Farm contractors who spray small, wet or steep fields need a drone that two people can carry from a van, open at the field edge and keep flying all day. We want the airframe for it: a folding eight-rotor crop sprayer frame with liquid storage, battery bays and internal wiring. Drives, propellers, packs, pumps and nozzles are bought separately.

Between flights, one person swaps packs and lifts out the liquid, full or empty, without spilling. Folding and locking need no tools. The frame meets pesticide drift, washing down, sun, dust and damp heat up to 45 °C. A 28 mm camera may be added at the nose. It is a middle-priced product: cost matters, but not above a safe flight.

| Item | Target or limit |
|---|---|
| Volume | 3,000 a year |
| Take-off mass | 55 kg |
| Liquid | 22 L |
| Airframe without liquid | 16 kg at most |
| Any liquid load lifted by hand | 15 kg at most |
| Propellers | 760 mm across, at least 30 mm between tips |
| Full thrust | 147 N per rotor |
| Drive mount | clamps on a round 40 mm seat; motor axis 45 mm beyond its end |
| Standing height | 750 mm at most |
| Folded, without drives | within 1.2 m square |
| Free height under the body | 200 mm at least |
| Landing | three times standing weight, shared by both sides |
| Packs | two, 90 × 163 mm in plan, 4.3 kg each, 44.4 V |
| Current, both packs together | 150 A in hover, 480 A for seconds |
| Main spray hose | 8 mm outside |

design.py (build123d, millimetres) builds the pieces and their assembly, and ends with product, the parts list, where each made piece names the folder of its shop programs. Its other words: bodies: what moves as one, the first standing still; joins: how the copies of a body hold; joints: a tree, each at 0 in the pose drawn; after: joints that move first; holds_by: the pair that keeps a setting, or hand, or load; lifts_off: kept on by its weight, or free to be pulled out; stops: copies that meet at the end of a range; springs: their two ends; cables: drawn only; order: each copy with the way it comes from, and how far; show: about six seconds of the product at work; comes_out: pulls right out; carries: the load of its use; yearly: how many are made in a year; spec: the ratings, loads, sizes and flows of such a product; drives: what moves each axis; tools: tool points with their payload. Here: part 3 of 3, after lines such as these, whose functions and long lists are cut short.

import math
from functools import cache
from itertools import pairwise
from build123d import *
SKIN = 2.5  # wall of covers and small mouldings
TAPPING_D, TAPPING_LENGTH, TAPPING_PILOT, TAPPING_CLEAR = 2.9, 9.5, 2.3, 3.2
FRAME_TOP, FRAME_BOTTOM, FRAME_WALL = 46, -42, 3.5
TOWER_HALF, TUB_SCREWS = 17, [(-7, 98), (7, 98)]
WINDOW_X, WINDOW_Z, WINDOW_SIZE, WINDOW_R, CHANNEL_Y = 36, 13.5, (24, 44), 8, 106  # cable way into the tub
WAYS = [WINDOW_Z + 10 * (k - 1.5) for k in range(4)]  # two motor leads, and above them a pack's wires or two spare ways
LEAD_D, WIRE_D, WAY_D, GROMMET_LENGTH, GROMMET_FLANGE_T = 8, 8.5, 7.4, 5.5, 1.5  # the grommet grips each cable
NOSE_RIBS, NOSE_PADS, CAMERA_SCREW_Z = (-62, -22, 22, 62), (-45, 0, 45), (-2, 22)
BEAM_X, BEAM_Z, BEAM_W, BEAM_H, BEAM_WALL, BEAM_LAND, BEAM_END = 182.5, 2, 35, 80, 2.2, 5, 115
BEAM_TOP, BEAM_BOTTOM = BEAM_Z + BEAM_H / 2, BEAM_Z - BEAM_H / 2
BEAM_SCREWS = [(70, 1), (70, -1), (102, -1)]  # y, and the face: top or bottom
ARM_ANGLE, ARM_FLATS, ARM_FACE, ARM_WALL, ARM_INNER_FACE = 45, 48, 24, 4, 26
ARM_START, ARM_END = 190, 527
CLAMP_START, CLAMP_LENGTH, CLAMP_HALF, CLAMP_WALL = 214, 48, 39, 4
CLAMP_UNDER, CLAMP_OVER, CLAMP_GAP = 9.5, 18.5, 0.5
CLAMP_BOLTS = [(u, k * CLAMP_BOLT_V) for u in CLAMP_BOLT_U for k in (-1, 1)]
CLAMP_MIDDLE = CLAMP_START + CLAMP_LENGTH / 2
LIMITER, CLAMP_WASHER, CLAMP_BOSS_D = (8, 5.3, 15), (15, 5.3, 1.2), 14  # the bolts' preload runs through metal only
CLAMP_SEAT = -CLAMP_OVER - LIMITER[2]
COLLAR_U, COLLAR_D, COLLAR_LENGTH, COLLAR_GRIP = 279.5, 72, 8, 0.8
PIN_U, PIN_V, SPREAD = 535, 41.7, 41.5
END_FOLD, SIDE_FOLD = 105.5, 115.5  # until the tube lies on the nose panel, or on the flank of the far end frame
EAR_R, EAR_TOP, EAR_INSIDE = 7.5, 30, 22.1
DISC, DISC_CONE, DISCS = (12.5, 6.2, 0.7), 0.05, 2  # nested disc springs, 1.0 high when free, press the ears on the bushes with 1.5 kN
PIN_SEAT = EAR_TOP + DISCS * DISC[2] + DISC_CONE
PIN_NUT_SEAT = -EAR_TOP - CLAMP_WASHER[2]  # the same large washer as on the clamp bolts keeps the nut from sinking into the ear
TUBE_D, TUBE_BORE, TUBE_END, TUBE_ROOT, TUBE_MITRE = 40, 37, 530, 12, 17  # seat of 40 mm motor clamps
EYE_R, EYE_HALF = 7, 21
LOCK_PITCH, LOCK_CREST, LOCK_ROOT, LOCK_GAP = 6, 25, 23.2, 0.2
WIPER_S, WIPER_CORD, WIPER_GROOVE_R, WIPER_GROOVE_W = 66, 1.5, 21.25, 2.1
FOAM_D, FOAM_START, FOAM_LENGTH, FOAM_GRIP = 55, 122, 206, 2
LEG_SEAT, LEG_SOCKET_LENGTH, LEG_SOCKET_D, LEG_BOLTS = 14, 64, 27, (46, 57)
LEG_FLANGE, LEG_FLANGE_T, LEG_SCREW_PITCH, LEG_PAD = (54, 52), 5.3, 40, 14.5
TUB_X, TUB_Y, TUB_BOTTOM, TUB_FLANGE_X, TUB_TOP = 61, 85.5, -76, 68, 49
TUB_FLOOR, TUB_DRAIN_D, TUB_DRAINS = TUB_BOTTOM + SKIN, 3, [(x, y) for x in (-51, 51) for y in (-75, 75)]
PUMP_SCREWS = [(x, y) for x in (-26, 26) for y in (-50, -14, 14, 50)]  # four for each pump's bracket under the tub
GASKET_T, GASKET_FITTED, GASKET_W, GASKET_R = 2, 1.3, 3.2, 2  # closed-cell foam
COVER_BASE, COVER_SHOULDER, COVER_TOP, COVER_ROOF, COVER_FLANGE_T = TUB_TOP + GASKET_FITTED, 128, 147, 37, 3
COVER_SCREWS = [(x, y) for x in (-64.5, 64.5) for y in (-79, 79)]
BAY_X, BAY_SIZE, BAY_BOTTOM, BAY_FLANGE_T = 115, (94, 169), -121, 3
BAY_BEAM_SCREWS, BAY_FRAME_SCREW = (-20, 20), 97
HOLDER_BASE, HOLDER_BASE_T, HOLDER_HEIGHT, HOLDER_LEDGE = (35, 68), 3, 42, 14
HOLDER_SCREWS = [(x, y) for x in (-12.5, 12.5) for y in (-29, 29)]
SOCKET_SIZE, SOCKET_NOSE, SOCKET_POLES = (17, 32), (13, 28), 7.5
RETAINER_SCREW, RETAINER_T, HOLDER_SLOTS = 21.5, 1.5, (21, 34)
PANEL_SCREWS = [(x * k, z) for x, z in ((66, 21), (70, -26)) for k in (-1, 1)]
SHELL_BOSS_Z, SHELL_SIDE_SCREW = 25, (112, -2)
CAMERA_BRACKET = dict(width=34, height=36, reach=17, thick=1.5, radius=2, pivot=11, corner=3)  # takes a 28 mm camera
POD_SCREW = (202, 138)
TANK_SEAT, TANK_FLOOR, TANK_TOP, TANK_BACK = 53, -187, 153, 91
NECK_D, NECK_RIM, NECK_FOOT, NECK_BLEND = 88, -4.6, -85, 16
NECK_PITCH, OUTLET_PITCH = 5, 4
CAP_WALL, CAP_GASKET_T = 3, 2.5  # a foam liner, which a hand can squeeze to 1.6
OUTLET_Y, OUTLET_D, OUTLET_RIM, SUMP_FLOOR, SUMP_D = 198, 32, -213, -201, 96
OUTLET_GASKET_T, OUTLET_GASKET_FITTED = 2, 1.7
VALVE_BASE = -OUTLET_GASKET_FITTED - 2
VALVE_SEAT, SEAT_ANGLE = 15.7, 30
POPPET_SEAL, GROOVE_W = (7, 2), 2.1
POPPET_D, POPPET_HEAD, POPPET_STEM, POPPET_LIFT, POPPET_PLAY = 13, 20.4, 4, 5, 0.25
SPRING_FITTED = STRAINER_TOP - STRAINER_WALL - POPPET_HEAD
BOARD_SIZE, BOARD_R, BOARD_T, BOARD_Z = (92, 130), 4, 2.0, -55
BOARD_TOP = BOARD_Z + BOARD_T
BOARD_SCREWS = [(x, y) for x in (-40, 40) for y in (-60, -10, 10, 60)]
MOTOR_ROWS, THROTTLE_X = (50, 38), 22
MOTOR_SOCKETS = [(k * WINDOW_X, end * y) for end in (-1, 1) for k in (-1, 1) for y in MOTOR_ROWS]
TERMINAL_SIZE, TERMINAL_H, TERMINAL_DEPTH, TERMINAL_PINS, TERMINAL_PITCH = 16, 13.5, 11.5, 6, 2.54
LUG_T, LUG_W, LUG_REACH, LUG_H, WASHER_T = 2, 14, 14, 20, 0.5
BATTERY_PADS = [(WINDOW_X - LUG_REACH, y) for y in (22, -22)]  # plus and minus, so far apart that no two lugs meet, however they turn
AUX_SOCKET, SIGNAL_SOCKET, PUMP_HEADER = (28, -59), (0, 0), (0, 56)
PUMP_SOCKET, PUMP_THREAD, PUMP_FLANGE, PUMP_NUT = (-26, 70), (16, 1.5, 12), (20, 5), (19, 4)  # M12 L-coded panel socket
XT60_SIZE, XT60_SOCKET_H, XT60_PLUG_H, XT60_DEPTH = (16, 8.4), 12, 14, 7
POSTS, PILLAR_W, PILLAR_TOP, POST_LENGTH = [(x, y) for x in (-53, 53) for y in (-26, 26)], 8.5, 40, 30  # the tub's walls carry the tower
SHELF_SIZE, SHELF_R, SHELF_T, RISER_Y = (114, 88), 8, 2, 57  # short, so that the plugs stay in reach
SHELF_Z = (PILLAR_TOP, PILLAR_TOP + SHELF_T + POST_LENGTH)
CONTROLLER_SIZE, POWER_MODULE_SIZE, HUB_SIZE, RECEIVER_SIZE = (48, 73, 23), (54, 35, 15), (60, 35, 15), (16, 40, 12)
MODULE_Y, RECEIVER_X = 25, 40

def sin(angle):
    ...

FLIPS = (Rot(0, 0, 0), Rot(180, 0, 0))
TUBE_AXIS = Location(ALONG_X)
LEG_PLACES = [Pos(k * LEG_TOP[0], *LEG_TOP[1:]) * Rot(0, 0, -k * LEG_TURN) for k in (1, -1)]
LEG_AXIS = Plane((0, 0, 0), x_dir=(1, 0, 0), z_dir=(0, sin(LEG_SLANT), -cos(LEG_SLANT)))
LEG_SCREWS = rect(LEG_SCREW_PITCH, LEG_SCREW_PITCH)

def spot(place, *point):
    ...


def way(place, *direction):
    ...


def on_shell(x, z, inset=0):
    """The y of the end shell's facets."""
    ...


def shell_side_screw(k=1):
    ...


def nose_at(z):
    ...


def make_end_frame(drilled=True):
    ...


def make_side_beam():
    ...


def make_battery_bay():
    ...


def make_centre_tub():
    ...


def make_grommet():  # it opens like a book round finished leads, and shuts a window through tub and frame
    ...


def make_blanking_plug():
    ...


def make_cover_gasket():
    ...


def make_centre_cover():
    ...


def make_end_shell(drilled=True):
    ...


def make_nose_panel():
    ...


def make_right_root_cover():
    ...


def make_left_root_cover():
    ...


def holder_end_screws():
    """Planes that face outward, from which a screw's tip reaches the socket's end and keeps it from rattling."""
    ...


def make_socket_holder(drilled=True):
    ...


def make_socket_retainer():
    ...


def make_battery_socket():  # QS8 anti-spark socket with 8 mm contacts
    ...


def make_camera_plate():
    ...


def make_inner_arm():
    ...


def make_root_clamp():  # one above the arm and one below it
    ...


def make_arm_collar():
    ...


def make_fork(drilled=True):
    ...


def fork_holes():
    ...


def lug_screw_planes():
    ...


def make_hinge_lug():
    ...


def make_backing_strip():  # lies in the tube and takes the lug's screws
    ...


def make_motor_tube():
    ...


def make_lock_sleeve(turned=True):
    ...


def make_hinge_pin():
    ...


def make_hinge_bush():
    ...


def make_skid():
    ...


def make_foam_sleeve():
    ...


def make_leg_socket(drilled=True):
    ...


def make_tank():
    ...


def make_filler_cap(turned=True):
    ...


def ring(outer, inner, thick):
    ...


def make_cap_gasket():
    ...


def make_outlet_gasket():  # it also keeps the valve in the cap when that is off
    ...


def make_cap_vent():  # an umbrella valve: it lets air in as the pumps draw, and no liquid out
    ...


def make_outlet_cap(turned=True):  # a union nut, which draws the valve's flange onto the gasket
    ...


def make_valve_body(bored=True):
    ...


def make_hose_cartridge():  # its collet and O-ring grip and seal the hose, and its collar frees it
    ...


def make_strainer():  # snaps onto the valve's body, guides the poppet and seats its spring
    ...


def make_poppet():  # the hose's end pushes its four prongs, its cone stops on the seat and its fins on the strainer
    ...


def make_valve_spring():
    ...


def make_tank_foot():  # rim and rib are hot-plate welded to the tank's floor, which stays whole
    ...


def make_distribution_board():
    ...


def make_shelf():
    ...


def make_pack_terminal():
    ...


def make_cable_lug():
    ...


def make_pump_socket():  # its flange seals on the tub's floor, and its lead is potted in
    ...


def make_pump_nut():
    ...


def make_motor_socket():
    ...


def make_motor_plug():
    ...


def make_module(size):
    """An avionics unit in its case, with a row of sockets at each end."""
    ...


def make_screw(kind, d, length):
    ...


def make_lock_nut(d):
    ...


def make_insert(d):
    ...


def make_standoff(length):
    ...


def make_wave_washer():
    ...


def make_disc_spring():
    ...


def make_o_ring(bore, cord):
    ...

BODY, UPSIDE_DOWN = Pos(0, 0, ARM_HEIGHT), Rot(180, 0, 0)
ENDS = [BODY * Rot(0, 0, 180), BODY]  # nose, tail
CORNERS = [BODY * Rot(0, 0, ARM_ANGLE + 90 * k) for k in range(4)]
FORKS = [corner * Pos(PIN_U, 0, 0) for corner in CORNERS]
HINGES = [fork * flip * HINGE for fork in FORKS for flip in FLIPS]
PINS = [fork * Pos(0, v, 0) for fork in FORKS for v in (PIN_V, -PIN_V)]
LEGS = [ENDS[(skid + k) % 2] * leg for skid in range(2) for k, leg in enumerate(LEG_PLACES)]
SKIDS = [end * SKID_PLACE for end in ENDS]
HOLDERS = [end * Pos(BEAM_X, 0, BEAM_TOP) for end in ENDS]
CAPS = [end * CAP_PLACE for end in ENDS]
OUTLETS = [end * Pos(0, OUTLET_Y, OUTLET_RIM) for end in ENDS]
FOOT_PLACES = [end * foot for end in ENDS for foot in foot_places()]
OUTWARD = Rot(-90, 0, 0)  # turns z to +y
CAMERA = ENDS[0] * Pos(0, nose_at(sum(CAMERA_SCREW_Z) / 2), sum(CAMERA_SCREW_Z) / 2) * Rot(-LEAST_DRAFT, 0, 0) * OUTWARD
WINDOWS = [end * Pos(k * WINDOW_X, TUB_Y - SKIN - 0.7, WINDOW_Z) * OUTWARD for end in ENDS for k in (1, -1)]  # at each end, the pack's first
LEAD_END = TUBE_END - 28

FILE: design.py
def each(parents, *children):
    return [parent * child for parent in parents for child in children]


def spots(points, z=0, turn=Rot(0, 0, 0)):
    return [Pos(x, y, z) * turn for x, y in points]


def facing(point, direction):
    return Location(Plane(point, z_dir=direction))


PLACES = {
    "End frame": ENDS,
    "Side beam": each(ENDS, Pos(BEAM_X, 0, BEAM_Z)),
    "Beam screw": each(ENDS, *(Pos(k * BEAM_X, y, FRAME_TOP) if face > 0 else Pos(k * BEAM_X, y, FRAME_BOTTOM) * UPSIDE_DOWN
                               for y, face in BEAM_SCREWS for k in (1, -1))),

    "Battery bay": each(ENDS, Pos(BAY_X, 0, FRAME_BOTTOM)),
    "Bay insert": each(ENDS, *spots([(BAY_X, BAY_FRAME_SCREW), (-BAY_X, BAY_FRAME_SCREW)], FRAME_BOTTOM, UPSIDE_DOWN)),
    "Bay screw": each(ENDS, *spots([(BAY_X, BAY_FRAME_SCREW), (-BAY_X, BAY_FRAME_SCREW), *((BEAM_X, y) for y in BAY_BEAM_SCREWS)],
                                   FRAME_BOTTOM - BAY_FLANGE_T, UPSIDE_DOWN)),
    "Centre tub": [BODY],
    "Tub insert": each(ENDS, *spots(TUB_SCREWS, FRAME_TOP)),
    "Tub screw": each(ENDS, *spots(TUB_SCREWS, TUB_TOP)),
    "Grommet": WINDOWS,
    "Blanking plug": each(WINDOWS[1::2], *(Pos(0, WINDOW_Z - z) for z in WAYS[2:])),
    "Pump socket": each(ENDS, Pos(*PUMP_SOCKET, TUB_FLOOR)),
    "Pump socket nut": each(ENDS, Pos(*PUMP_SOCKET, TUB_BOTTOM) * UPSIDE_DOWN),
    "Small insert": each([BODY], *spots(BOARD_SCREWS, BOARD_Z), *spots(POSTS, PILLAR_TOP), *spots(COVER_SCREWS, COVER_BASE),
                         *spots(PUMP_SCREWS, TUB_BOTTOM, UPSIDE_DOWN)),
    "Distribution board": [BODY * Pos(0, 0, BOARD_Z)],
    "Board screw": each([BODY], *spots(BOARD_SCREWS, BOARD_TOP)),
    "Motor socket": each([BODY], *spots(MOTOR_SOCKETS, BOARD_TOP)),
    "Motor plug": each([BODY], *spots(MOTOR_SOCKETS, BOARD_TOP + XT60_SOCKET_H)),
    "Pack terminal": each(ENDS, *spots(BATTERY_PADS, BOARD_TOP)),
    "Cable lug": each(ENDS, *spots(BATTERY_PADS, BOARD_TOP + TERMINAL_H)),
    "Terminal washer": each(ENDS, *spots(BATTERY_PADS, BOARD_TOP + TERMINAL_H + LUG_T)),
    "Terminal screw": each(ENDS, *spots(BATTERY_PADS, BOARD_TOP + TERMINAL_H + LUG_T + WASHER_T)),
    "Standoff": each([BODY], *spots(POSTS, SHELF_Z[0] + SHELF_T)),
    "Shelf": [BODY * Pos(0, 0, z) for z in SHELF_Z],
    "Shelf screw": each([BODY], *spots(POSTS, SHELF_Z[1] + SHELF_T)),
    "Flight controller": [BODY * Pos(0, 0, SHELF_Z[0] + SHELF_T)],
    "Power module": [BODY * Pos(0, -MODULE_Y, SHELF_Z[1] + SHELF_T)],
    "CAN hub": [BODY * Pos(0, MODULE_Y, SHELF_Z[1] + SHELF_T)],
    "Receiver": [BODY * Pos(RECEIVER_X, 0, SHELF_Z[1] + SHELF_T)],
    "Cover gasket": [BODY * Pos(0, 0, TUB_TOP - (GASKET_T - GASKET_FITTED) / 2)],
    "Centre cover": [BODY],
    "Cover screw": each([BODY], *spots(COVER_SCREWS, COVER_BASE + COVER_FLANGE_T)),
    "Socket holder": HOLDERS,
    "Holder screw": each(HOLDERS, *spots(HOLDER_SCREWS, HOLDER_BASE_T)),
    "Battery socket": each(HOLDERS, Pos(0, 0, HOLDER_LEDGE)),
    "Socket retainer": each(HOLDERS, Pos(0, 0, HOLDER_HEIGHT)),
    "Retainer screw": each(HOLDERS, *spots([(0, RETAINER_SCREW), (0, -RETAINER_SCREW)], HOLDER_HEIGHT + RETAINER_T)),
    "Socket screw": each(HOLDERS, *map(Location, holder_end_screws())),
    "Inner arm": each(CORNERS, Pos(ARM_START, 0, 0)),
    "Arm collar": each(CORNERS, Pos(COLLAR_U, 0, 0) * TUBE_AXIS),
    "Root clamp": [corner * Pos(CLAMP_MIDDLE, 0, 0) * flip for flip in FLIPS[::-1] for corner in CORNERS],  # the lower four, then the upper
    "Clamp bolt": each(CORNERS, *spots(CLAMP_BOLTS, CLAMP_OVER)),
    "Clamp sleeve": each(CORNERS, *spots(CLAMP_BOLTS, CLAMP_SEAT)),
    "Clamp washer": each(CORNERS, *spots(CLAMP_BOLTS, CLAMP_SEAT, UPSIDE_DOWN)),
    "Clamp nut": each(CORNERS, *spots(CLAMP_BOLTS, CLAMP_SEAT - CLAMP_WASHER[2], UPSIDE_DOWN)),
    "Pull out screw": each(CORNERS, Pos(CLAMP_MIDDLE, 0, ARM_FLATS / 2 + CLAMP_WALL)),
    "Fork": FORKS,
    "Fork screw": each(FORKS, *(facing(at, -Vector(along)) for at, along, *_ in fork_holes())),
    "Motor tube": HINGES,
    "Lead socket": each(HINGES, Pos(LEAD_END, 0, 0) * TUBE_AXIS),
    "Hinge lug": HINGES,
    "Backing strip": HINGES,
    "Lug screw": each(HINGES, *(Location(plane) for plane in lug_screw_planes())),
    "Hinge bush": each(PINS, Pos(0, 0, EYE_HALF), Pos(0, 0, -EYE_HALF) * UPSIDE_DOWN),
    "Hinge spring": each(PINS, *(Pos(0, 0, EAR_TOP + k * DISC[2]) for k in range(DISCS))),
    "Hinge pin": each(PINS, Pos(0, 0, PIN_SEAT)),
    "Hinge washer": each(PINS, Pos(0, 0, PIN_NUT_SEAT)),
    "Hinge nut": each(PINS, Pos(0, 0, PIN_NUT_SEAT) * UPSIDE_DOWN),
    "Lock sleeve": each(HINGES, TUBE_AXIS),
    "Sleeve wiper": each(HINGES, TUBE_AXIS * Pos(0, 0, WIPER_S)),
    "Skid": SKIDS,
    "Foam sleeve": each(SKIDS, *(Rot(90 * k, 0, 0) * Pos(0, 0, FOAM_START) for k in (1, -1))),
    "Leg socket": LEGS,
    "Leg bolt": each(LEGS, *(facing(LEG_AXIS.z_dir * s + Vector(LEG_PAD, 0, 0), (1, 0, 0)) for s in LEG_BOLTS)),
    "Leg nut": each(LEGS, *(facing(LEG_AXIS.z_dir * s - Vector(LEG_PAD, 0, 0), (-1, 0, 0)) for s in LEG_BOLTS)),
    "Leg insert": each(each(ENDS, *LEG_PLACES), *spots(LEG_SCREWS, 0, UPSIDE_DOWN)),
    "Leg screw": each(LEGS, *spots(LEG_SCREWS, -LEG_FLANGE_T - 0.1, UPSIDE_DOWN)),
    "Right root cover": ENDS,
    "Left root cover": ENDS,
    "Root cover screw": each(ENDS, *spots([POD_SCREW, (-POD_SCREW[0], POD_SCREW[1])], FRAME_TOP + SKIN)),
    "Camera plate": [CAMERA],
    "Camera screw": each([CAMERA], *spots([(0, k * (CAMERA_SCREW_Z[1] - CAMERA_SCREW_Z[0]) / 2) for k in (1, -1)], CAMERA_BRACKET["thick"])),
    "End shell": ENDS,
    "Shell screw": each(ENDS, *(Pos(x, nose_at(SHELL_BOSS_Z) + SKIN, SHELL_BOSS_Z) * OUTWARD for x in NOSE_PADS[::2]),
                        *(Location(shell_side_screw(k)) for k in (1, -1))),
    "Nose panel": ENDS,
    "Panel screw": each(ENDS, *(Pos(x, on_shell(x, z) + 0.5, z) * OUTWARD for x, z in PANEL_SCREWS)),
    "Tank": ENDS,
    "Filler cap": CAPS,
    "Cap gasket": each(CAPS, Pos(0, 0, (NECK_RIM - CAP_WALL - CAP_GASKET_T) / 2)),
    "Cap vent": CAPS,
    "Tank foot": FOOT_PLACES,
    "Outlet cap": OUTLETS,
    "Outlet gasket": each(OUTLETS, Pos(0, 0, -(OUTLET_GASKET_FITTED + OUTLET_GASKET_T) / 2)),
    "Valve body": OUTLETS,
    "Hose cartridge": each(OUTLETS, Pos(0, 0, VALVE_BASE)),
    "Strainer": OUTLETS,
    "Poppet": OUTLETS,
    "Poppet seal": each(OUTLETS, Pos(0, 0, VALVE_SEAT + GROOVE_W / 2)),
    "Valve spring": each(OUTLETS, Pos(0, 0, POPPET_HEAD)),
}


def placed(name, part):
    return [place * part for place in PLACES[name]]


if __name__ == "__main__":
    m3x8, m4x8, m4x10 = make_screw("button", 3, 8), make_screw("button", 4, 8), make_screw("button", 4, 10)
    tapping = make_screw("pan", TAPPING_D, TAPPING_LENGTH)
    assembly = Compound(children=[
        *placed("End frame", make_end_frame()),  # End frame
        *placed("Side beam", make_side_beam()),  # Side beam
        *placed("Beam screw", m4x10),  # Beam screw
        *placed("Battery bay", make_battery_bay()),  # Battery bay
        *placed("Bay insert", make_insert(4)),  # Bay insert
        *placed("Bay screw", make_screw("button", 4, 12)),  # Bay screw
        *placed("Centre tub", make_centre_tub()),  # Centre tub
        *placed("Tub insert", make_insert(4)),  # Tub insert
        *placed("Tub screw", m4x10),  # Tub screw
        *placed("Grommet", make_grommet()),  # Grommet
        *placed("Blanking plug", make_blanking_plug()),  # Blanking plug
        *placed("Pump socket", make_pump_socket()),  # Pump socket
        *placed("Pump socket nut", make_pump_nut()),  # Pump socket nut
        *placed("Small insert", make_insert(3)),  # Small insert
        *placed("Distribution board", make_distribution_board()),  # Distribution board
        *placed("Board screw", m3x8),  # Board screw
        *placed("Motor socket", make_motor_socket()),  # Motor socket
        *placed("Motor plug", make_motor_plug()),  # Motor plug
        *placed("Pack terminal", make_pack_terminal()),  # Pack terminal
        *placed("Cable lug", make_cable_lug()),  # Cable lug
        *placed("Terminal washer", make_wave_washer()),  # Terminal washer
        *placed("Terminal screw", make_screw("button", 8, 12)),  # Terminal screw
        *placed("Standoff", make_standoff(POST_LENGTH)),  # Standoff
        *placed("Shelf", make_shelf()),  # Shelf
        *placed("Shelf screw", m3x8),  # Shelf screw
        *placed("Power module", make_module(POWER_MODULE_SIZE)),  # Power module
        *placed("CAN hub", make_module(HUB_SIZE)),  # CAN hub
        *placed("Flight controller", make_module(CONTROLLER_SIZE)),  # Flight controller
        *placed("Receiver", make_module(RECEIVER_SIZE)),  # Receiver
        *placed("Cover gasket", make_cover_gasket()),  # Cover gasket
        *placed("Centre cover", make_centre_cover()),  # Centre cover
        *placed("Cover screw", m3x8),  # Cover screw
        *placed("Socket holder", make_socket_holder()),  # Socket holder
        *placed("Holder screw", m3x8),  # Holder screw
        *placed("Battery socket", make_battery_socket()),  # Battery socket
        *placed("Socket retainer", make_socket_retainer()),  # Socket retainer
        *placed("Retainer screw", tapping),  # Retainer screw
        *placed("Socket screw", tapping),  # Socket screw
        *placed("Inner arm", make_inner_arm()),  # Inner arm
        *placed("Arm collar", make_arm_collar()),  # Arm collar
        *placed("Root clamp", make_root_clamp()),  # Root clamp
        *placed("Clamp bolt", make_screw("cap", 5, 60)),  # Clamp bolt
        *placed("Clamp sleeve", ring(*LIMITER)),  # Clamp sleeve
        *placed("Clamp washer", ring(*CLAMP_WASHER)),  # Clamp washer
        *placed("Clamp nut", make_lock_nut(5)),  # Clamp nut
        *placed("Pull out screw", m4x8),  # Pull out screw
        *placed("Fork", make_fork()),  # Fork
        *placed("Fork screw", m4x8),  # Fork screw
        *placed("Motor tube", make_motor_tube()),  # Motor tube
        *placed("Lead socket", make_motor_socket()),  # Lead socket
        *placed("Hinge lug", make_hinge_lug()),  # Hinge lug
        *placed("Backing strip", make_backing_strip()),  # Backing strip
        *placed("Lug screw", make_screw("sunk", 3, 8)),  # Lug screw
        *placed("Hinge bush", make_hinge_bush()),  # Hinge bush
        *placed("Hinge spring", make_disc_spring()),  # Hinge spring
        *placed("Hinge pin", make_hinge_pin()),  # Hinge pin
        *placed("Hinge washer", ring(*CLAMP_WASHER)),  # Hinge washer
        *placed("Hinge nut", make_lock_nut(5)),  # Hinge nut
        *placed("Lock sleeve", make_lock_sleeve()),  # Lock sleeve
        *placed("Sleeve wiper", make_o_ring(TUBE_D, WIPER_CORD)),  # Sleeve wiper
        *placed("Skid", make_skid()),  # Skid
        *placed("Foam sleeve", make_foam_sleeve()),  # Foam sleeve
        *placed("Leg socket", make_leg_socket()),  # Leg socket
        *placed("Leg bolt", make_screw("button", 4, 35)),  # Leg bolt
        *placed("Leg nut", make_lock_nut(4)),  # Leg nut
        *placed("Leg insert", make_insert(5)),  # Leg insert
        *placed("Leg screw", make_screw("button", 5, 12)),  # Leg screw
        *placed("Right root cover", make_right_root_cover()),  # Right root cover
        *placed("Left root cover", make_left_root_cover()),  # Left root cover
        *placed("Root cover screw", tapping),  # Root cover screw
        *placed("Camera plate", make_camera_plate()),  # Camera plate
        *placed("Camera screw", tapping),  # Camera screw
        *placed("End shell", make_end_shell()),  # End shell
        *placed("Shell screw", tapping),  # Shell screw
        *placed("Nose panel", make_nose_panel()),  # Nose panel
        *placed("Panel screw", tapping),  # Panel screw
        *placed("Tank", make_tank()),  # Tank
        *placed("Filler cap", make_filler_cap()),  # Filler cap
        *placed("Cap gasket", make_cap_gasket()),  # Cap gasket
        *placed("Cap vent", make_cap_vent()),  # Cap vent
        *placed("Tank foot", make_tank_foot()),  # Tank foot
        *placed("Outlet cap", make_outlet_cap()),  # Outlet cap
        *placed("Outlet gasket", make_outlet_gasket()),  # Outlet gasket
        *placed("Valve body", make_valve_body()),  # Valve body
        *placed("Hose cartridge", make_hose_cartridge()),  # Hose cartridge
        *placed("Strainer", make_strainer()),  # Strainer
        *placed("Poppet", make_poppet()),  # Poppet
        *placed("Poppet seal", make_o_ring(*POPPET_SEAL)),  # Poppet seal
        *placed("Valve spring", make_valve_spring()),  # Valve spring
    ])


# ---------------------------------------------------------------- the product

UP, DOWN = (0, 0, 1), (0, 0, -1)
UNLOCKED = 20 * 360  # five turns in the thread; beyond them the sleeve slides along the tube without turning
PARKED = (100, 86)  # the inner and the outer tube of each side
TANK_LIFT, END_NAMES = 300, ("front", "rear")
BLACK, ORANGE, ANODISED, STEEL = "#1c1c1e plastic", "#ff8514 plastic", "#222224 anodised", "stainless steel"
NYLON, EXTRUSION = "PA6-GF30", "aluminium 6063-T6"


def copies(name, k=0, of=1):
    """The copies of a piece, or the k-th of so many equal shares of them."""
    share = len(PLACES[name]) // of
    return [f"{name}-{n + 1}" for n in range(k * share, (k + 1) * share)]


def copy(name, k):
    return f"{name}-{k + 1}"


def joined(name, to, how):
    """Joins each copy of a piece to its share of another's."""
    count = len(PLACES[to])
    return [[one, copy(to, k), how] for k in range(count) for one in copies(name, k, count)]


def put(name, direction=UP, travel=30, k=0, of=1, **more):
    """Steps that bring copies in along a direction of their own; those that share it go together."""
    steps = {}
    for one in copies(name, k, of):
        place = PLACES[name][int(one.rpartition("-")[2]) - 1]
        steps.setdefault(tuple(round(v, 5) + 0 for v in way(place, *direction)), []).append(one)
    return [{"put": names, "from": along, "travel": travel, **more} for along, names in steps.items()]


def built(group, steps, along, travel, **more):
    return [{"group": group, "steps": steps}, {"put": ["@" + group], "from": along, "travel": travel, **more}]


def screwed_on(group, steps, place, pitch, thread, beyond):
    axis = Vector(way(place, *UP))
    return [{"group": group, "steps": steps},
            {"put": ["@" + group], "path": [tuple(axis * thread), tuple(axis * beyond)], "lead": pitch, "at": spot(place, 0, 0, 0)}]


def first(name, k):
    return [{"put": [copy(name, k)]}]


def tube_steps(k):
    share = dict(k=k, of=8)
    steps = first("Motor tube", k) + put("Backing strip", (-1, 0, 0), 60, **share) + put("Hinge lug", (0, 1, 0), **share)
    steps += put("Lug screw", **share) + put("Hinge bush", **share)
    sleeve = first("Lock sleeve", k) + put("Sleeve wiper", UP, 10, **share)
    springs = [step for n in range(DISCS) for step in put("Hinge spring", UP, 20, DISCS * k + n, DISCS * 8)]
    return [*built(f"tube {k + 1}", steps, way(HINGES[k], 0, 1, 0), 60), *springs, *put("Hinge pin", UP, 75, **share),
            *put("Hinge washer", DOWN, **share), *put("Hinge nut", **share),
            *screwed_on(f"sleeve {k + 1}", sleeve, PLACES["Lock sleeve"][k], LOCK_PITCH, 6 * LOCK_PITCH, TUBE_END)]


def skid_steps(k):
    share = dict(k=k, of=2)
    steps = first("Skid", k) + [{"put": [foam], "along": copy("Skid", k)} for foam in copies("Foam sleeve", k, 2)]
    steps += put("Leg socket", tuple(-LEG_AXIS.z_dir), 60, **share) + put("Leg bolt", UP, 40, **share) + put("Leg nut", **share)
    return built(f"skid {k + 1}", steps, DOWN, 60)


def tank_steps(k):
    share = dict(k=k, of=2)
    valve = first("Valve body", k) + put("Hose cartridge", DOWN, 20, **share)
    valve += built(f"poppet {k + 1}", first("Poppet", k) + put("Poppet seal", DOWN, 10, **share), UP, 30)
    valve += put("Valve spring", UP, 40, **share) + put("Strainer", UP, 50, **share)
    outlet = first("Outlet cap", k) + built(f"valve {k + 1}", valve, UP, 30) + put("Outlet gasket", UP, 55, **share)
    tank = first("Tank", k) + put("Tank foot", DOWN, **share)
    tank += screwed_on(f"outlet {k + 1}", outlet, OUTLETS[k] * UPSIDE_DOWN, OUTLET_PITCH, 3 * OUTLET_PITCH, 45)
    cap = first("Filler cap", k) + put("Cap vent", DOWN, 20, **share) + put("Cap gasket", DOWN, 20, **share)
    return built(f"tank {k + 1}", tank, UP, TANK_LIFT) + screwed_on(f"cap {k + 1}", cap, CAPS[k], NECK_PITCH, 3 * NECK_PITCH, 30)


ORDER = [
    *first("End frame", 1), {"put": copies("Side beam"), "from": (0, -1, 0), "travel": 60}, *put("End frame", (0, 1, 0), 60, 0, 2),
    *put("Beam screw"), *put("Bay insert"), *put("Tub insert"), *put("Leg insert"), *put("Clamp sleeve", DOWN),
    *put("Root clamp", DOWN, 80, 0, 2), *put("Inner arm", (1, 0, 0), 100), *put("Arm collar", UP, 260), *put("Root clamp", UP, 50, 1, 2),
    *put("Clamp bolt", UP, 80), *put("Clamp washer"), *put("Clamp nut"), *put("Pull out screw"),
    *put("Centre tub", UP, 135), *put("Tub screw"), *put("Small insert", UP, 110), *put("Pump socket", UP, 130), *put("Pump socket nut"),
    *put("Battery bay", DOWN), *put("Bay screw"),
    *put("Socket holder"), *put("Holder screw", UP, 50), *put("Battery socket", UP, 35), *put("Socket retainer"), *put("Retainer screw"),
    *put("Socket screw", UP, 12),
    *built("board", first("Distribution board", 0) + put("Motor socket") + put("Pack terminal"), UP, 110), *put("Board screw"),
    *put("Motor plug"), *put("Cable lug"), *put("Terminal washer"), *put("Terminal screw"),
    *put("Grommet", DOWN, 15), *put("Blanking plug", DOWN, 15),
    *put("Shelf", UP, 30, 0, 2), *put("Flight controller"), *put("Standoff"), *put("Shelf", UP, 30, 1, 2), *put("Shelf screw"),
    *put("Power module"), *put("CAN hub"), *put("Receiver"),
    *put("Cover gasket", UP, 70), *put("Centre cover", UP, 70), *put("Cover screw"),
    *skid_steps(0), *skid_steps(1), *put("Leg screw"),
    *put("Fork", (1, 0, 0), 80), *put("Fork screw"), *(step for k in range(8) for step in tube_steps(k)), *put("Lead socket", UP, 80),
    *put("Right root cover"), *put("Left root cover"), *put("Root cover screw"), *put("Camera plate"), *put("Camera screw"),
    *put("End shell", (0, 1, 0), 60), *put("Shell screw", UP, 45), *put("Nose panel", (0, 1, 0), 45), *put("Panel screw"),
    *tank_steps(0), *tank_steps(1),
]


def cable(d, colour, *points):
    """Each point: its body, the place that it is measured from, where it lies and which way the cable runs."""
    return {"d": d, "finish": f"{colour} rubber",
            "through": [[body, spot(place, *at), tuple(Vector(way(place, *along)).normalized())] for body, place, at, along in points]}


def motor_lead(k):
    """From the board through tub window, channel, inner arm and hinge into a tube.

    Its waves give the 46 mm that the fold draws, and let its socket out of the tube's mouth by 50 mm.
    """
    corner, upper = k // 2, k % 2
    end, side = ENDS[corner < 2], (1, -1)[corner % 2]
    x, y, z, level, r = WINDOW_X, MOTOR_ROWS[upper], WAYS[upper], 12 * upper - 6, 3 * LEAD_D
    tub = [((x, y, BOARD_TOP + XT60_SOCKET_H + XT60_PLUG_H), UP), ((x, y, z - r), UP), ((x, y + r, z), (0, 1, 0)),
           ((x, CHANNEL_Y - r, z), (0, 1, 0)), ((x + r, CHANNEL_Y, z), (1, 0, 0)), ((92, CHANNEL_Y, z), (1, 0, 0))]
    points = [("frame", end, (side * p[0], *p[1:]), (side * d[0], *d[1:])) for p, d in tub]
    waves = lambda start, count: [(start + 60 * n, 13 * (-1) ** n) for n in range(count)]
    points += [("frame", CORNERS[corner], (u, v, level), (1, 0, 0)) for u, v in ((ARM_START + 13, 0), *waves(260, 4), (PIN_U - 30, 0))]
    points += [(f"tube {k + 1}", HINGES[k], (s, t, 0), (1, 0, 0)) for s, t in ((45, -3), *waves(95, 7), (LEAD_END, 0))]
    return cable(LEAD_D, "black", *points)


def throttle_pair(x, y):
    """From a throttle socket into the plug of its motor lead."""
    k, top = math.copysign(1, x), BOARD_TOP + XT60_SOCKET_H + XT60_PLUG_H
    path = [((k * THROTTLE_X, y, BOARD_TOP + 6), UP), ((k * (THROTTLE_X - 4), y, top), UP), ((k * (THROTTLE_X + 2), y, top + 6), (k, 0, 0)),
            ((x - k * 6, y, top), DOWN)]
    return cable(2, "white", *(("frame", BODY, *point) for point in path))


def battery_wire(end, pole):
    """From the socket along the beam and out of its end, round over the arm's root, and through channel and window to its lug."""
    r, k, high = 3 * WIRE_D, 2 * pole - 1, ARM_FLATS / 2 + CLAMP_WALL + WIRE_D / 2 + 0.3
    x, y, dip, level, lug = BEAM_X + k * 5.5, -k * SOCKET_POLES, 12 - 11 * pole, WAYS[2 + pole], BATTERY_PADS[pole][1]
    centre, turn = BEAM_X - 5.5 - r, r + 11 * pole
    slant = centre - turn * sin(45), BEAM_END + 2 + turn * sin(45)
    meet = slant[0] - (slant[1] - CHANNEL_Y)
    path = [((BEAM_X, y, BEAM_TOP + HOLDER_LEDGE), DOWN), ((BEAM_X, y, dip + r), DOWN), ((BEAM_X + 3 * k, y + r, dip), (0.15 * k, 1, 0)),
            ((x, BEAM_END - 8, high), (0, 1, 0)), ((x, BEAM_END + 2, high), (0, 1, 0)), ((centre, BEAM_END + 2 + turn, high), (-1, 0, 0)),
            ((*slant, high), (-1, -1, 0)), ((meet + 9, CHANNEL_Y + 9, (high + 2 * level) / 3), (-1, -1, (level - high) / 25)),
            ((meet - 13, CHANNEL_Y, level), (-1, 0, 0)), ((WINDOW_X + r, CHANNEL_Y, level), (-1, 0, 0)),
            ((WINDOW_X, CHANNEL_Y - r, level), (0, -1, 0)), ((WINDOW_X, lug + r, level), (0, -1, 0)), ((WINDOW_X, lug, level - r), DOWN),
            ((WINDOW_X, lug, BOARD_TOP + TERMINAL_H + LUG_H), DOWN)]
    return cable(WIRE_D, ("red", "black")[pole], *(("frame", end, *point) for point in path))


def pump_lead(end):
    """From a pump socket in the tub's floor to its header on the board."""
    socket, header, arch = Vector(PUMP_SOCKET), Vector(PUMP_HEADER), BOARD_TOP + 14
    path = [((*PUMP_SOCKET, TUB_FLOOR + PUMP_FLANGE[1]), UP), ((*PUMP_SOCKET, arch), UP),
            (tuple((socket + header) / 2 + Vector(0, 0, arch + (header - socket).length / 2)), tuple(header - socket)), ((*PUMP_HEADER, arch), DOWN),
            ((*PUMP_HEADER, BOARD_TOP + 9), DOWN)]
    return cable(4.5, "black", *(("frame", end, *point) for point in path))


def avionics_cables():
    low, high = (z + SHELF_T + size[2] / 2 for z, size in zip(SHELF_Z, (CONTROLLER_SIZE, HUB_SIZE)))
    module, controller, slot = MODULE_Y + HUB_SIZE[1] / 2, CONTROLLER_SIZE[1] / 2, RISER_Y
    riser = lambda x, k: [((x, k * module, high), (0, k, 0)), ((x, k * slot, (low + high) / 2), DOWN), ((x, k * module, low), (0, -k, 0)),
                          ((x, k * controller, low), (0, -k, 0))]
    receiver = SHELF_Z[1] + SHELF_T + RECEIVER_SIZE[2] / 2
    paths = [
        (4, "red", [((*AUX_SOCKET, BOARD_TOP + 8), UP), ((*AUX_SOCKET, -20), UP), ((18, -slot, 30), UP), ((18, -slot, high - 14.5), UP),
                    ((18, -module, high), (0, 1, 0))]),
        (6, "grey", [((*SIGNAL_SOCKET, BOARD_TOP + 8), UP), ((0, slot / 2, -5), (0, 1, 0.3)), ((0, slot, low - 20.5), UP),
                     ((0, controller, low), (0, -1, 0))]),
        (4, "black", riser(-14, -1)),
        (4, "black", riser(-14, 1)),
        (3, "black", [((RECEIVER_X, RECEIVER_SIZE[1] / 2, receiver), (0, 1, 0)), ((RECEIVER_X, module, receiver), (0, 1, 0)),
                      (((RECEIVER_X + 14) / 2, slot + 4, (receiver + low) / 2), (-1, 0, -1)), ((14, module, low), (0, -1, 0)),
                      ((14, controller, low), (0, -1, 0))]),
    ]
    return [cable(d, colour, *(("frame", BODY, *point) for point in path)) for d, colour, path in paths]


def made(name, material, finish, **more):
    return {name: {"folder": name.lower().replace(" ", "_"), "material": material, "finish": finish, **more}}


def bought(what, *names, **more):
    return {name: {"bought": what, **more} for name in names}


def thread(male, d, pitch, z0, z1):
    return {"male": male, "d": d, "pitch": pitch, "from": (0, 0, z0), "to": (0, 0, z1)}


def folds(inner):
    """Each fork parks one tube against the body and one outside its neighbour's."""
    return {f"fold {k + 1}": PARKED[not inner] for k in range(8) if k % 2 == inner}


def fold_end(k):
    """How far a tube folds, and what it then lies on: the first and last of each four swing across an end, the others along a side."""
    return (END_FOLD, copy("Nose panel", k < 4)) if k % 4 in (0, 3) else (SIDE_FOLD, copy("End frame", k > 3))


def at_both_ends(joint, value):
    return {f"{end} {joint}": value for end in END_NAMES}


def locks(value):
    return {f"lock {k + 1}": value for k in range(8)}


product = {
    "name": "Eight-rotor spraying airframe with two 11 L tanks",
    "yearly": 3000,
    "pieces": {
        **made("End frame", NYLON, BLACK), **made("Side beam", EXTRUSION, ANODISED), **made("Battery bay", NYLON, BLACK),
        **made("Centre tub", NYLON, BLACK), **made("Grommet", "rubber EPDM", "black rubber"),
        **made("Cover gasket", "foam", "black rubber"), **made("Centre cover", "ASA", ORANGE),
        **made("Socket holder", NYLON, BLACK), **made("Socket retainer", "aluminium 5052-H32", ANODISED),
        **made("Distribution board", "FR4", "black plastic"), **made("Shelf", "aluminium 5052-H32", ANODISED),
        **made("Camera plate", "aluminium 5052-H32", ANODISED),
        **made("Inner arm", EXTRUSION, ANODISED), **made("Arm collar", "rubber EPDM", "black rubber"),
        **made("Root clamp", "aluminium 7075-T6", ANODISED),
        **made("Fork", NYLON, BLACK), **made("Hinge lug", NYLON, BLACK), **made("Lock sleeve", NYLON, BLACK),
        **made("Backing strip", EXTRUSION, ANODISED), **made("Hinge pin", "stainless steel 304", STEEL),
        **made("Skid", "aluminium 6061-T6", ANODISED), **made("Foam sleeve", "foam", "black rubber"), **made("Leg socket", NYLON, BLACK),
        **made("Right root cover", "ASA", BLACK), **made("Left root cover", "ASA", BLACK), **made("End shell", "ASA", ORANGE),
        **made("Nose panel", "ASA", BLACK),
        **made("Tank", "HDPE", "#f2f2f2 plastic"),
        **made("Filler cap", "PP", BLACK), **made("Cap gasket", "foam", "white rubber"), **made("Tank foot", "HDPE", BLACK),
        **made("Outlet cap", "PP", BLACK), **made("Outlet gasket", "rubber FKM", "black rubber"), **made("Valve body", "PP", BLACK),
        **made("Strainer", "PP", "white plastic"), **made("Poppet", "acetal (POM)", "white plastic"),
        **made("Valve spring", "stainless steel 304", STEEL),
        **bought("carbon fibre tube 40 x 37, roll-wrapped twill, cut and drilled to length", "Motor tube", material="carbon fibre",
                 finish="#2a2a2c plastic", grams=146),
        **bought("flanged bronze bush 6 x 8 x 10, flange 12 x 1", "Hinge bush", material="phosphor bronze", finish="brass", grams=2),
        # All screws are A2 stainless, the dark ones blackened. Those that go into aluminium or inserts are set with medium threadlocker.
        **bought("ISO7380 M4x8", "Pull out screw", "Fork screw", finish=STEEL),
        **bought("ISO7380 M4x10", "Beam screw", "Tub screw", finish=STEEL), **bought("ISO7380 M4x12", "Bay screw", finish=STEEL),
        **bought("blanking plug 8 mm for cable grommets", "Blanking plug", material="PA6", finish=BLACK, grams=0.6),
        **bought("ISO7380 M3x8", "Board screw", "Shelf screw", "Cover screw", "Holder screw", finish=STEEL),
        **bought("TAPPING 2.9x9.5", "Retainer screw", "Socket screw", "Camera screw", "Shell screw", finish=STEEL),
        **bought("TAPPING 2.9x9.5", "Root cover screw", "Panel screw", finish="blackened steel"),
        **bought("ISO4762 M5x60", "Clamp bolt", finish=STEEL), **bought("ISO10642 M3x8", "Lug screw", finish=STEEL),
        **bought("compression limiter for M5, 8 x 5.3 x 15, stainless", "Clamp sleeve", material="stainless steel 304", finish=STEEL, grams=3.4),
        **bought("large washer ISO 7093 for M5, 15 x 1.2, stainless", "Clamp washer", "Hinge washer", material="stainless steel 304",
                 finish=STEEL, grams=1.5),
        **bought("disc spring DIN 2093 A 12.5, stainless", "Hinge spring", material="stainless spring steel 301", finish=STEEL, grams=0.5),
        **bought("ISO7380 M4x35", "Leg bolt", finish="blackened steel"), **bought("ISO7380 M5x12", "Leg screw", finish="blackened steel"),
        **bought("ISO7040 M5", "Clamp nut", "Hinge nut", finish=STEEL), **bought("ISO10511 M4", "Leg nut", finish="blackened steel"),
        **bought("INSERT M3x5", "Small insert"), **bought("INSERT M4x8", "Bay insert", "Tub insert"), **bought("INSERT M5x9", "Leg insert"),
        **bought(f"hexagon standoff M3 x {POST_LENGTH}, male and female", "Standoff", material="stainless steel 303", finish=STEEL, grams=6,
                 threads=[thread(True, 3, 0.5, 0, -6), thread(False, 3, 0.5, POST_LENGTH, POST_LENGTH - 8)]),
        **bought("ORING 40x1.5", "Sleeve wiper", material="rubber EPDM"), **bought("ORING 7x2", "Poppet seal", material="rubber FKM"),  # 60 Shore A
        **bought("push-in cartridge for 8 mm hose, stainless collet, FKM seal", "Hose cartridge", material="acetal (POM)", finish=BLACK, grams=2),
        **bought("umbrella valve 12 mm, opens at 10 mbar", "Cap vent", material="silicone", finish="black rubber", grams=0.1),

        **bought("QS8 anti-spark battery socket, 110 A, 300 A peak", "Battery socket", material="PA6", finish="#f5a21b plastic", grams=30),
        **bought("XT60 board socket, 60 A peak", "Motor socket", material="PA6", finish="yellow plastic", grams=4),
        **bought("XT60i cable socket with a signal pin, 60 A peak", "Lead socket", material="PA6", finish=BLACK, grams=4),
        **bought("XT60 cable plug, 60 A peak", "Motor plug", material="PA6", finish="yellow plastic", grams=5),
        **bought("press-fit screw terminal M8, 16 x 16, 36 pins, 250 A", "Pack terminal", material="brass C360", finish="tin", grams=26,
                 threads=[thread(False, 8, 1.25, TERMINAL_H, TERMINAL_H - TERMINAL_DEPTH)]),
        **bought("crimp cable lug 16 mm2 for M8, angled 90 degrees", "Cable lug", material="copper", finish="tin", grams=10),
        **bought("ISO7380 M8x12", "Terminal screw", finish=STEEL), **bought("DIN137 M8", "Terminal washer", finish=STEEL),
        **bought("M12 L-coded panel socket with O-ring and lead, 5 pins, 63 V 12 A, IP67", "Pump socket", material="brass C360", finish="nickel",
                 grams=18, threads=[thread(True, *PUMP_THREAD[:2], 0, -PUMP_THREAD[2])]),
        **bought("flat lock nut M16 x 1.5", "Pump socket nut", material="brass C360", finish="nickel", grams=4,
                 threads=[thread(False, *PUMP_THREAD[:2], 0, PUMP_NUT[1])]),
        **bought("flight controller with inertial sensors and barometer, 5 V 5 W", "Flight controller", material="aluminium 6061-T6",
                 finish="dark grey paint", grams=87),
        **bought("power module 60 V in, 5 V and 12 V out, 30 W", "Power module", material="aluminium 6061-T6", finish="dark grey paint", grams=41),
        **bought("CAN hub 12 V", "CAN hub", material="ABS", finish=BLACK, grams=35),
        **bought("radio receiver 2.4 GHz, 5 V 1 W", "Receiver", material="ABS", finish=BLACK, grams=14),
    },
    "bodies": {
        "frame": copies("End frame"),
        # The lead socket only hangs on its lead, and is drawn out of the tube to plug a drive in
        **{f"tube {k + 1}": [one for name in ("Motor tube", "Lead socket", "Hinge lug", "Backing strip", "Lug screw", "Hinge bush")
                             for one in copies(name, k, 8)] for k in range(8)},
        **{f"sleeve {k + 1}": [copy("Lock sleeve", k), copy("Sleeve wiper", k)] for k in range(8)},
        **{f"{end} tank": [one for name in ("Tank", "Tank foot") for one in copies(name, k, 2)] for k, end in enumerate(END_NAMES)},
        **{f"{end} outlet": [copy(name, k) for name in ("Outlet cap", "Outlet gasket", "Valve body", "Hose cartridge", "Strainer", "Valve spring")]
           for k, end in enumerate(END_NAMES)},
        **{f"{end} cap": [copy(name, k) for name in ("Filler cap", "Cap gasket", "Cap vent")] for k, end in enumerate(END_NAMES)},
        **{f"{end} poppet": [copy("Poppet", k), copy("Poppet seal", k)] for k, end in enumerate(END_NAMES)},
    },
    "joins": [
        *joined("Bay insert", "End frame", "press"), *joined("Tub insert", "End frame", "press"),  # knurled and heat-set
        *joined("Leg insert", "End frame", "press"), *joined("Small insert", "Centre tub", "press"),
        *([one, copy("End frame", k < 2), "press"] for k in range(4) for one in copies("Clamp sleeve", k, 4)),
        *([beam, frame, "glue"] for beam in copies("Side beam") for frame in copies("End frame")), *joined("Fork", "Inner arm", "glue"),
        *joined("Grommet", "Centre tub", "press"),
        *([plug, copy("Grommet", 2 * k + 1), "press"] for k in range(2) for plug in copies("Blanking plug", k, 2)),
        *joined("Motor socket", "Distribution board", "solder"), *joined("Pack terminal", "Distribution board", "press"),
        *joined("Motor plug", "Motor socket", "press"),  # held by its spring contacts, and pulled by hand
        ["Flight controller-1", "Shelf-1", "glue"], ["Power module-1", "Shelf-2", "glue"],  # all four modules on foam tape
        ["CAN hub-1", "Shelf-2", "glue"], ["Receiver-1", "Shelf-2", "glue"],
        *joined("Arm collar", "Inner arm", "press"), *joined("Hinge lug", "Motor tube", "glue"), *joined("Backing strip", "Motor tube", "glue"),
        *joined("Hinge bush", "Hinge lug", "press"), *joined("Foam sleeve", "Skid", "press"),
        *joined("Tank foot", "Tank", "weld"), *joined("Cap vent", "Filler cap", "snap"),
        *joined("Cap gasket", "Filler cap", "press"), *joined("Outlet gasket", "Outlet cap", "press"),
        *joined("Hose cartridge", "Valve body", "press"), *joined("Outlet gasket", "Valve body", "press"), *joined("Strainer", "Valve body", "snap"),
    ],
    "joints": [
        *({"name": f"fold {k + 1}", "type": "hinge", "on": "frame", "moves": f"tube {k + 1}", "at": spot(PINS[k], 0, 0, 0),
           "axis": way(HINGES[k], *UP), "range": [0, fold_end(k)[0]], "after": {f"lock {k + 1}": UNLOCKED},
           "holds_by": [copy("Hinge bush", 2 * k), copy("Fork", k // 2)]} for k in range(8)),
        *({"name": f"lock {k + 1}", "type": "screw", "on": f"tube {k + 1}", "moves": f"sleeve {k + 1}", "at": spot(HINGES[k], 0, 0, 0),
           "axis": way(HINGES[k], 1, 0, 0), "pitch": LOCK_PITCH, "range": [0, UNLOCKED],
           "comes_out": True, "holds_by": [copy("Sleeve wiper", k), copy("Motor tube", k)]} for k in range(8)),
        *({"name": f"{end} tank", "type": "slide", "on": "frame", "moves": f"{end} tank", "at": spot(ENDS[k], 0, OUTLET_Y, 0), "axis": UP,
           "range": [0, TANK_LIFT], "comes_out": True, "lifts_off": True} for k, end in enumerate(END_NAMES)),
        *({"name": f"{end} cap", "type": "screw", "on": f"{end} tank", "moves": f"{end} cap", "at": spot(CAPS[k], 0, 0, 0),
           "axis": way(CAPS[k], *UP), "pitch": NECK_PITCH, "range": [0, 1080],
           "comes_out": True, "holds_by": [copy("Cap gasket", k), copy("Tank", k)]} for k, end in enumerate(END_NAMES)),
        *({"name": f"{end} outlet", "type": "screw", "on": f"{end} tank", "moves": f"{end} outlet", "at": spot(OUTLETS[k], 0, 0, 0), "axis": DOWN,
           "pitch": OUTLET_PITCH, "range": [0, 1080],
           "comes_out": True, "holds_by": [copy("Outlet gasket", k), copy("Tank", k)]} for k, end in enumerate(END_NAMES)),
        *({"name": f"{end} valve", "type": "slide", "on": f"{end} outlet", "moves": f"{end} poppet", "at": spot(OUTLETS[k], 0, 0, 0), "axis": UP,
           "range": [0, POPPET_LIFT]} for k, end in enumerate(END_NAMES)),
    ],
    "stops": [
        *({"joint": f"fold {k + 1}", "at": 0, "between": [copy("Motor tube", k), copy("Fork", k // 2)]} for k in range(8)),
        *({"joint": f"fold {k + 1}", "at": fold_end(k)[0], "between": [copy("Motor tube", k), fold_end(k)[1]]} for k in range(8)),
        *({"joint": f"{end} tank", "at": 0, "between": [copy("Tank", k), copy("End frame", k)]} for k, end in enumerate(END_NAMES)),
        *({"joint": f"{end} valve", "at": at, "between": [copy("Poppet", k), copy(stop, k)]} for k, end in enumerate(END_NAMES)
          for at, stop in ((0, "Valve body"), (POPPET_LIFT, "Strainer"))),
    ],
    "springs": [{"copy": copy("Valve spring", k), "from": [f"{end} poppet", spot(OUTLETS[k], 0, 0, POPPET_HEAD)],
                 "to": [f"{end} outlet", spot(OUTLETS[k], 0, 0, POPPET_HEAD + SPRING_FITTED)]} for k, end in enumerate(END_NAMES)],
    # Pack rail, 44.4 V (50.4 V full), 150 A in hover and 480 A for seconds: two 12-cell packs, each by its QS8 socket (110 A, 300 A peak) and
    # two 6 AWG wires to press-fit terminals (250 A). A pack's path carries 76 A in hover and 240 A at the peak. Its lead is made up on the bench.
    # Eight drives, 19 A each in hover and 60 A for seconds: an XT60 socket and a signal socket each on the board, and a lead
    # that ends in the mouth of its tube, where the drive with its own controller is connected.
    # A lead is two thin-walled cores of 4 mm2 and a signal pair in a round jacket.
    # Two pump rails, 44.4 V, 100 W and a 5 A fuse each: board to a sealed socket under the tub, with the pump's throttle and the 5 V and
    # pulses of its flow meter. Pumps and meters are not in the kit.
    # Auxiliary rail, 44.4 V, 5 A fuse: board to power module. 5 V and 12 V, 30 W: power module to flight controller, which feeds
    # receiver and CAN hub. Throttles, pump signals and pulses run between flight controller and board in the grey loom.
    # Camera, antennas and radar, which are not in the kit, reach the hub through the four plugged ways in the grommets.
    # The pack rail has a surge clamp and no main fuse, which would stop all rotors at once. Each pack's own slow fuse, at its socket, is
    # still missing here. The packs, with their protection, are not in the kit.
    # Pulling both battery plugs isolates the aircraft; the drives are disarmed by radio.
    "cables": [*(motor_lead(k) for k in range(8)), *(throttle_pair(*at) for at in MOTOR_SOCKETS),
               *(battery_wire(end, pole) for end in ENDS for pole in (0, 1)), *map(pump_lead, ENDS), *avionics_cables()],
    "drives": [],  # the airframe is sold without motors
    "order": ORDER,
    "show": [
        {"move": at_both_ends("tank", TANK_LIFT), "seconds": 0.8},
        {"move": at_both_ends("cap", 1080), "seconds": 0.5},
        {"move": at_both_ends("cap", 0), "seconds": 0.5},
        {"move": at_both_ends("tank", 0), "seconds": 0.8},
        {"move": {**locks(UNLOCKED), **at_both_ends("valve", POPPET_LIFT)}, "seconds": 0.8},
        {"move": {**folds(True), **at_both_ends("valve", 0)}, "seconds": 1},
        {"move": folds(False), "seconds": 1},
        {"move": dict.fromkeys(folds(False), 0), "seconds": 0.8},
        {"move": dict.fromkeys(folds(True), 0), "seconds": 0.8},
        {"move": locks(0), "seconds": 0.6},
    ],
    "tools": [{"on": copy("Tank", k), "at": spot(end, 0, OUTLET_Y, 0), "payload_kg": 11} for k, end in enumerate(ENDS)],
    "carries": [{"on": copies("Tank"), "newtons": 216}, {"on": copies("Battery bay"), "newtons": 85},
                {"on": copies("Motor tube"), "newtons": 98}],  # liquid, packs, and drives with nozzles: 55 kg at take-off
    "spec": {
        "size": [1876, 1876, 661], "grams": 14320, "volts": 44.4,
        # A rotor's full 147 N act 45 mm beyond the tube's end; 166 N on the tube give the same moment at the hinge
        # Both rotors of a fork bend the arm's root with 220 N m, as 740 N on the fork do
        "loads": [{"on": copy("Motor tube", 0), "newtons": 166, "way": UP, "at": spot(HINGES[0], TUBE_END - 20, 0, 0)},
                  {"on": copy("Fork", 0), "newtons": 740, "way": UP, "at": spot(FORKS[0], 0, 0, 0)}],
        # The bore is that of the strainer's twelve slots and of the gap round the poppet; each passes more than the hose
        "flows": [{"of": "water", "bar": 0.04, "in": spot(ENDS[k], 0, OUTLET_Y, TANK_FLOOR + 40), "out": spot(OUTLETS[k], 0, 0, VALVE_BASE),
                   "open": {f"{end} valve": POPPET_LIFT}, "shut": {f"{end} valve": 0}, "bore": 1.5} for k, end in enumerate(END_NAMES)],
    },
}
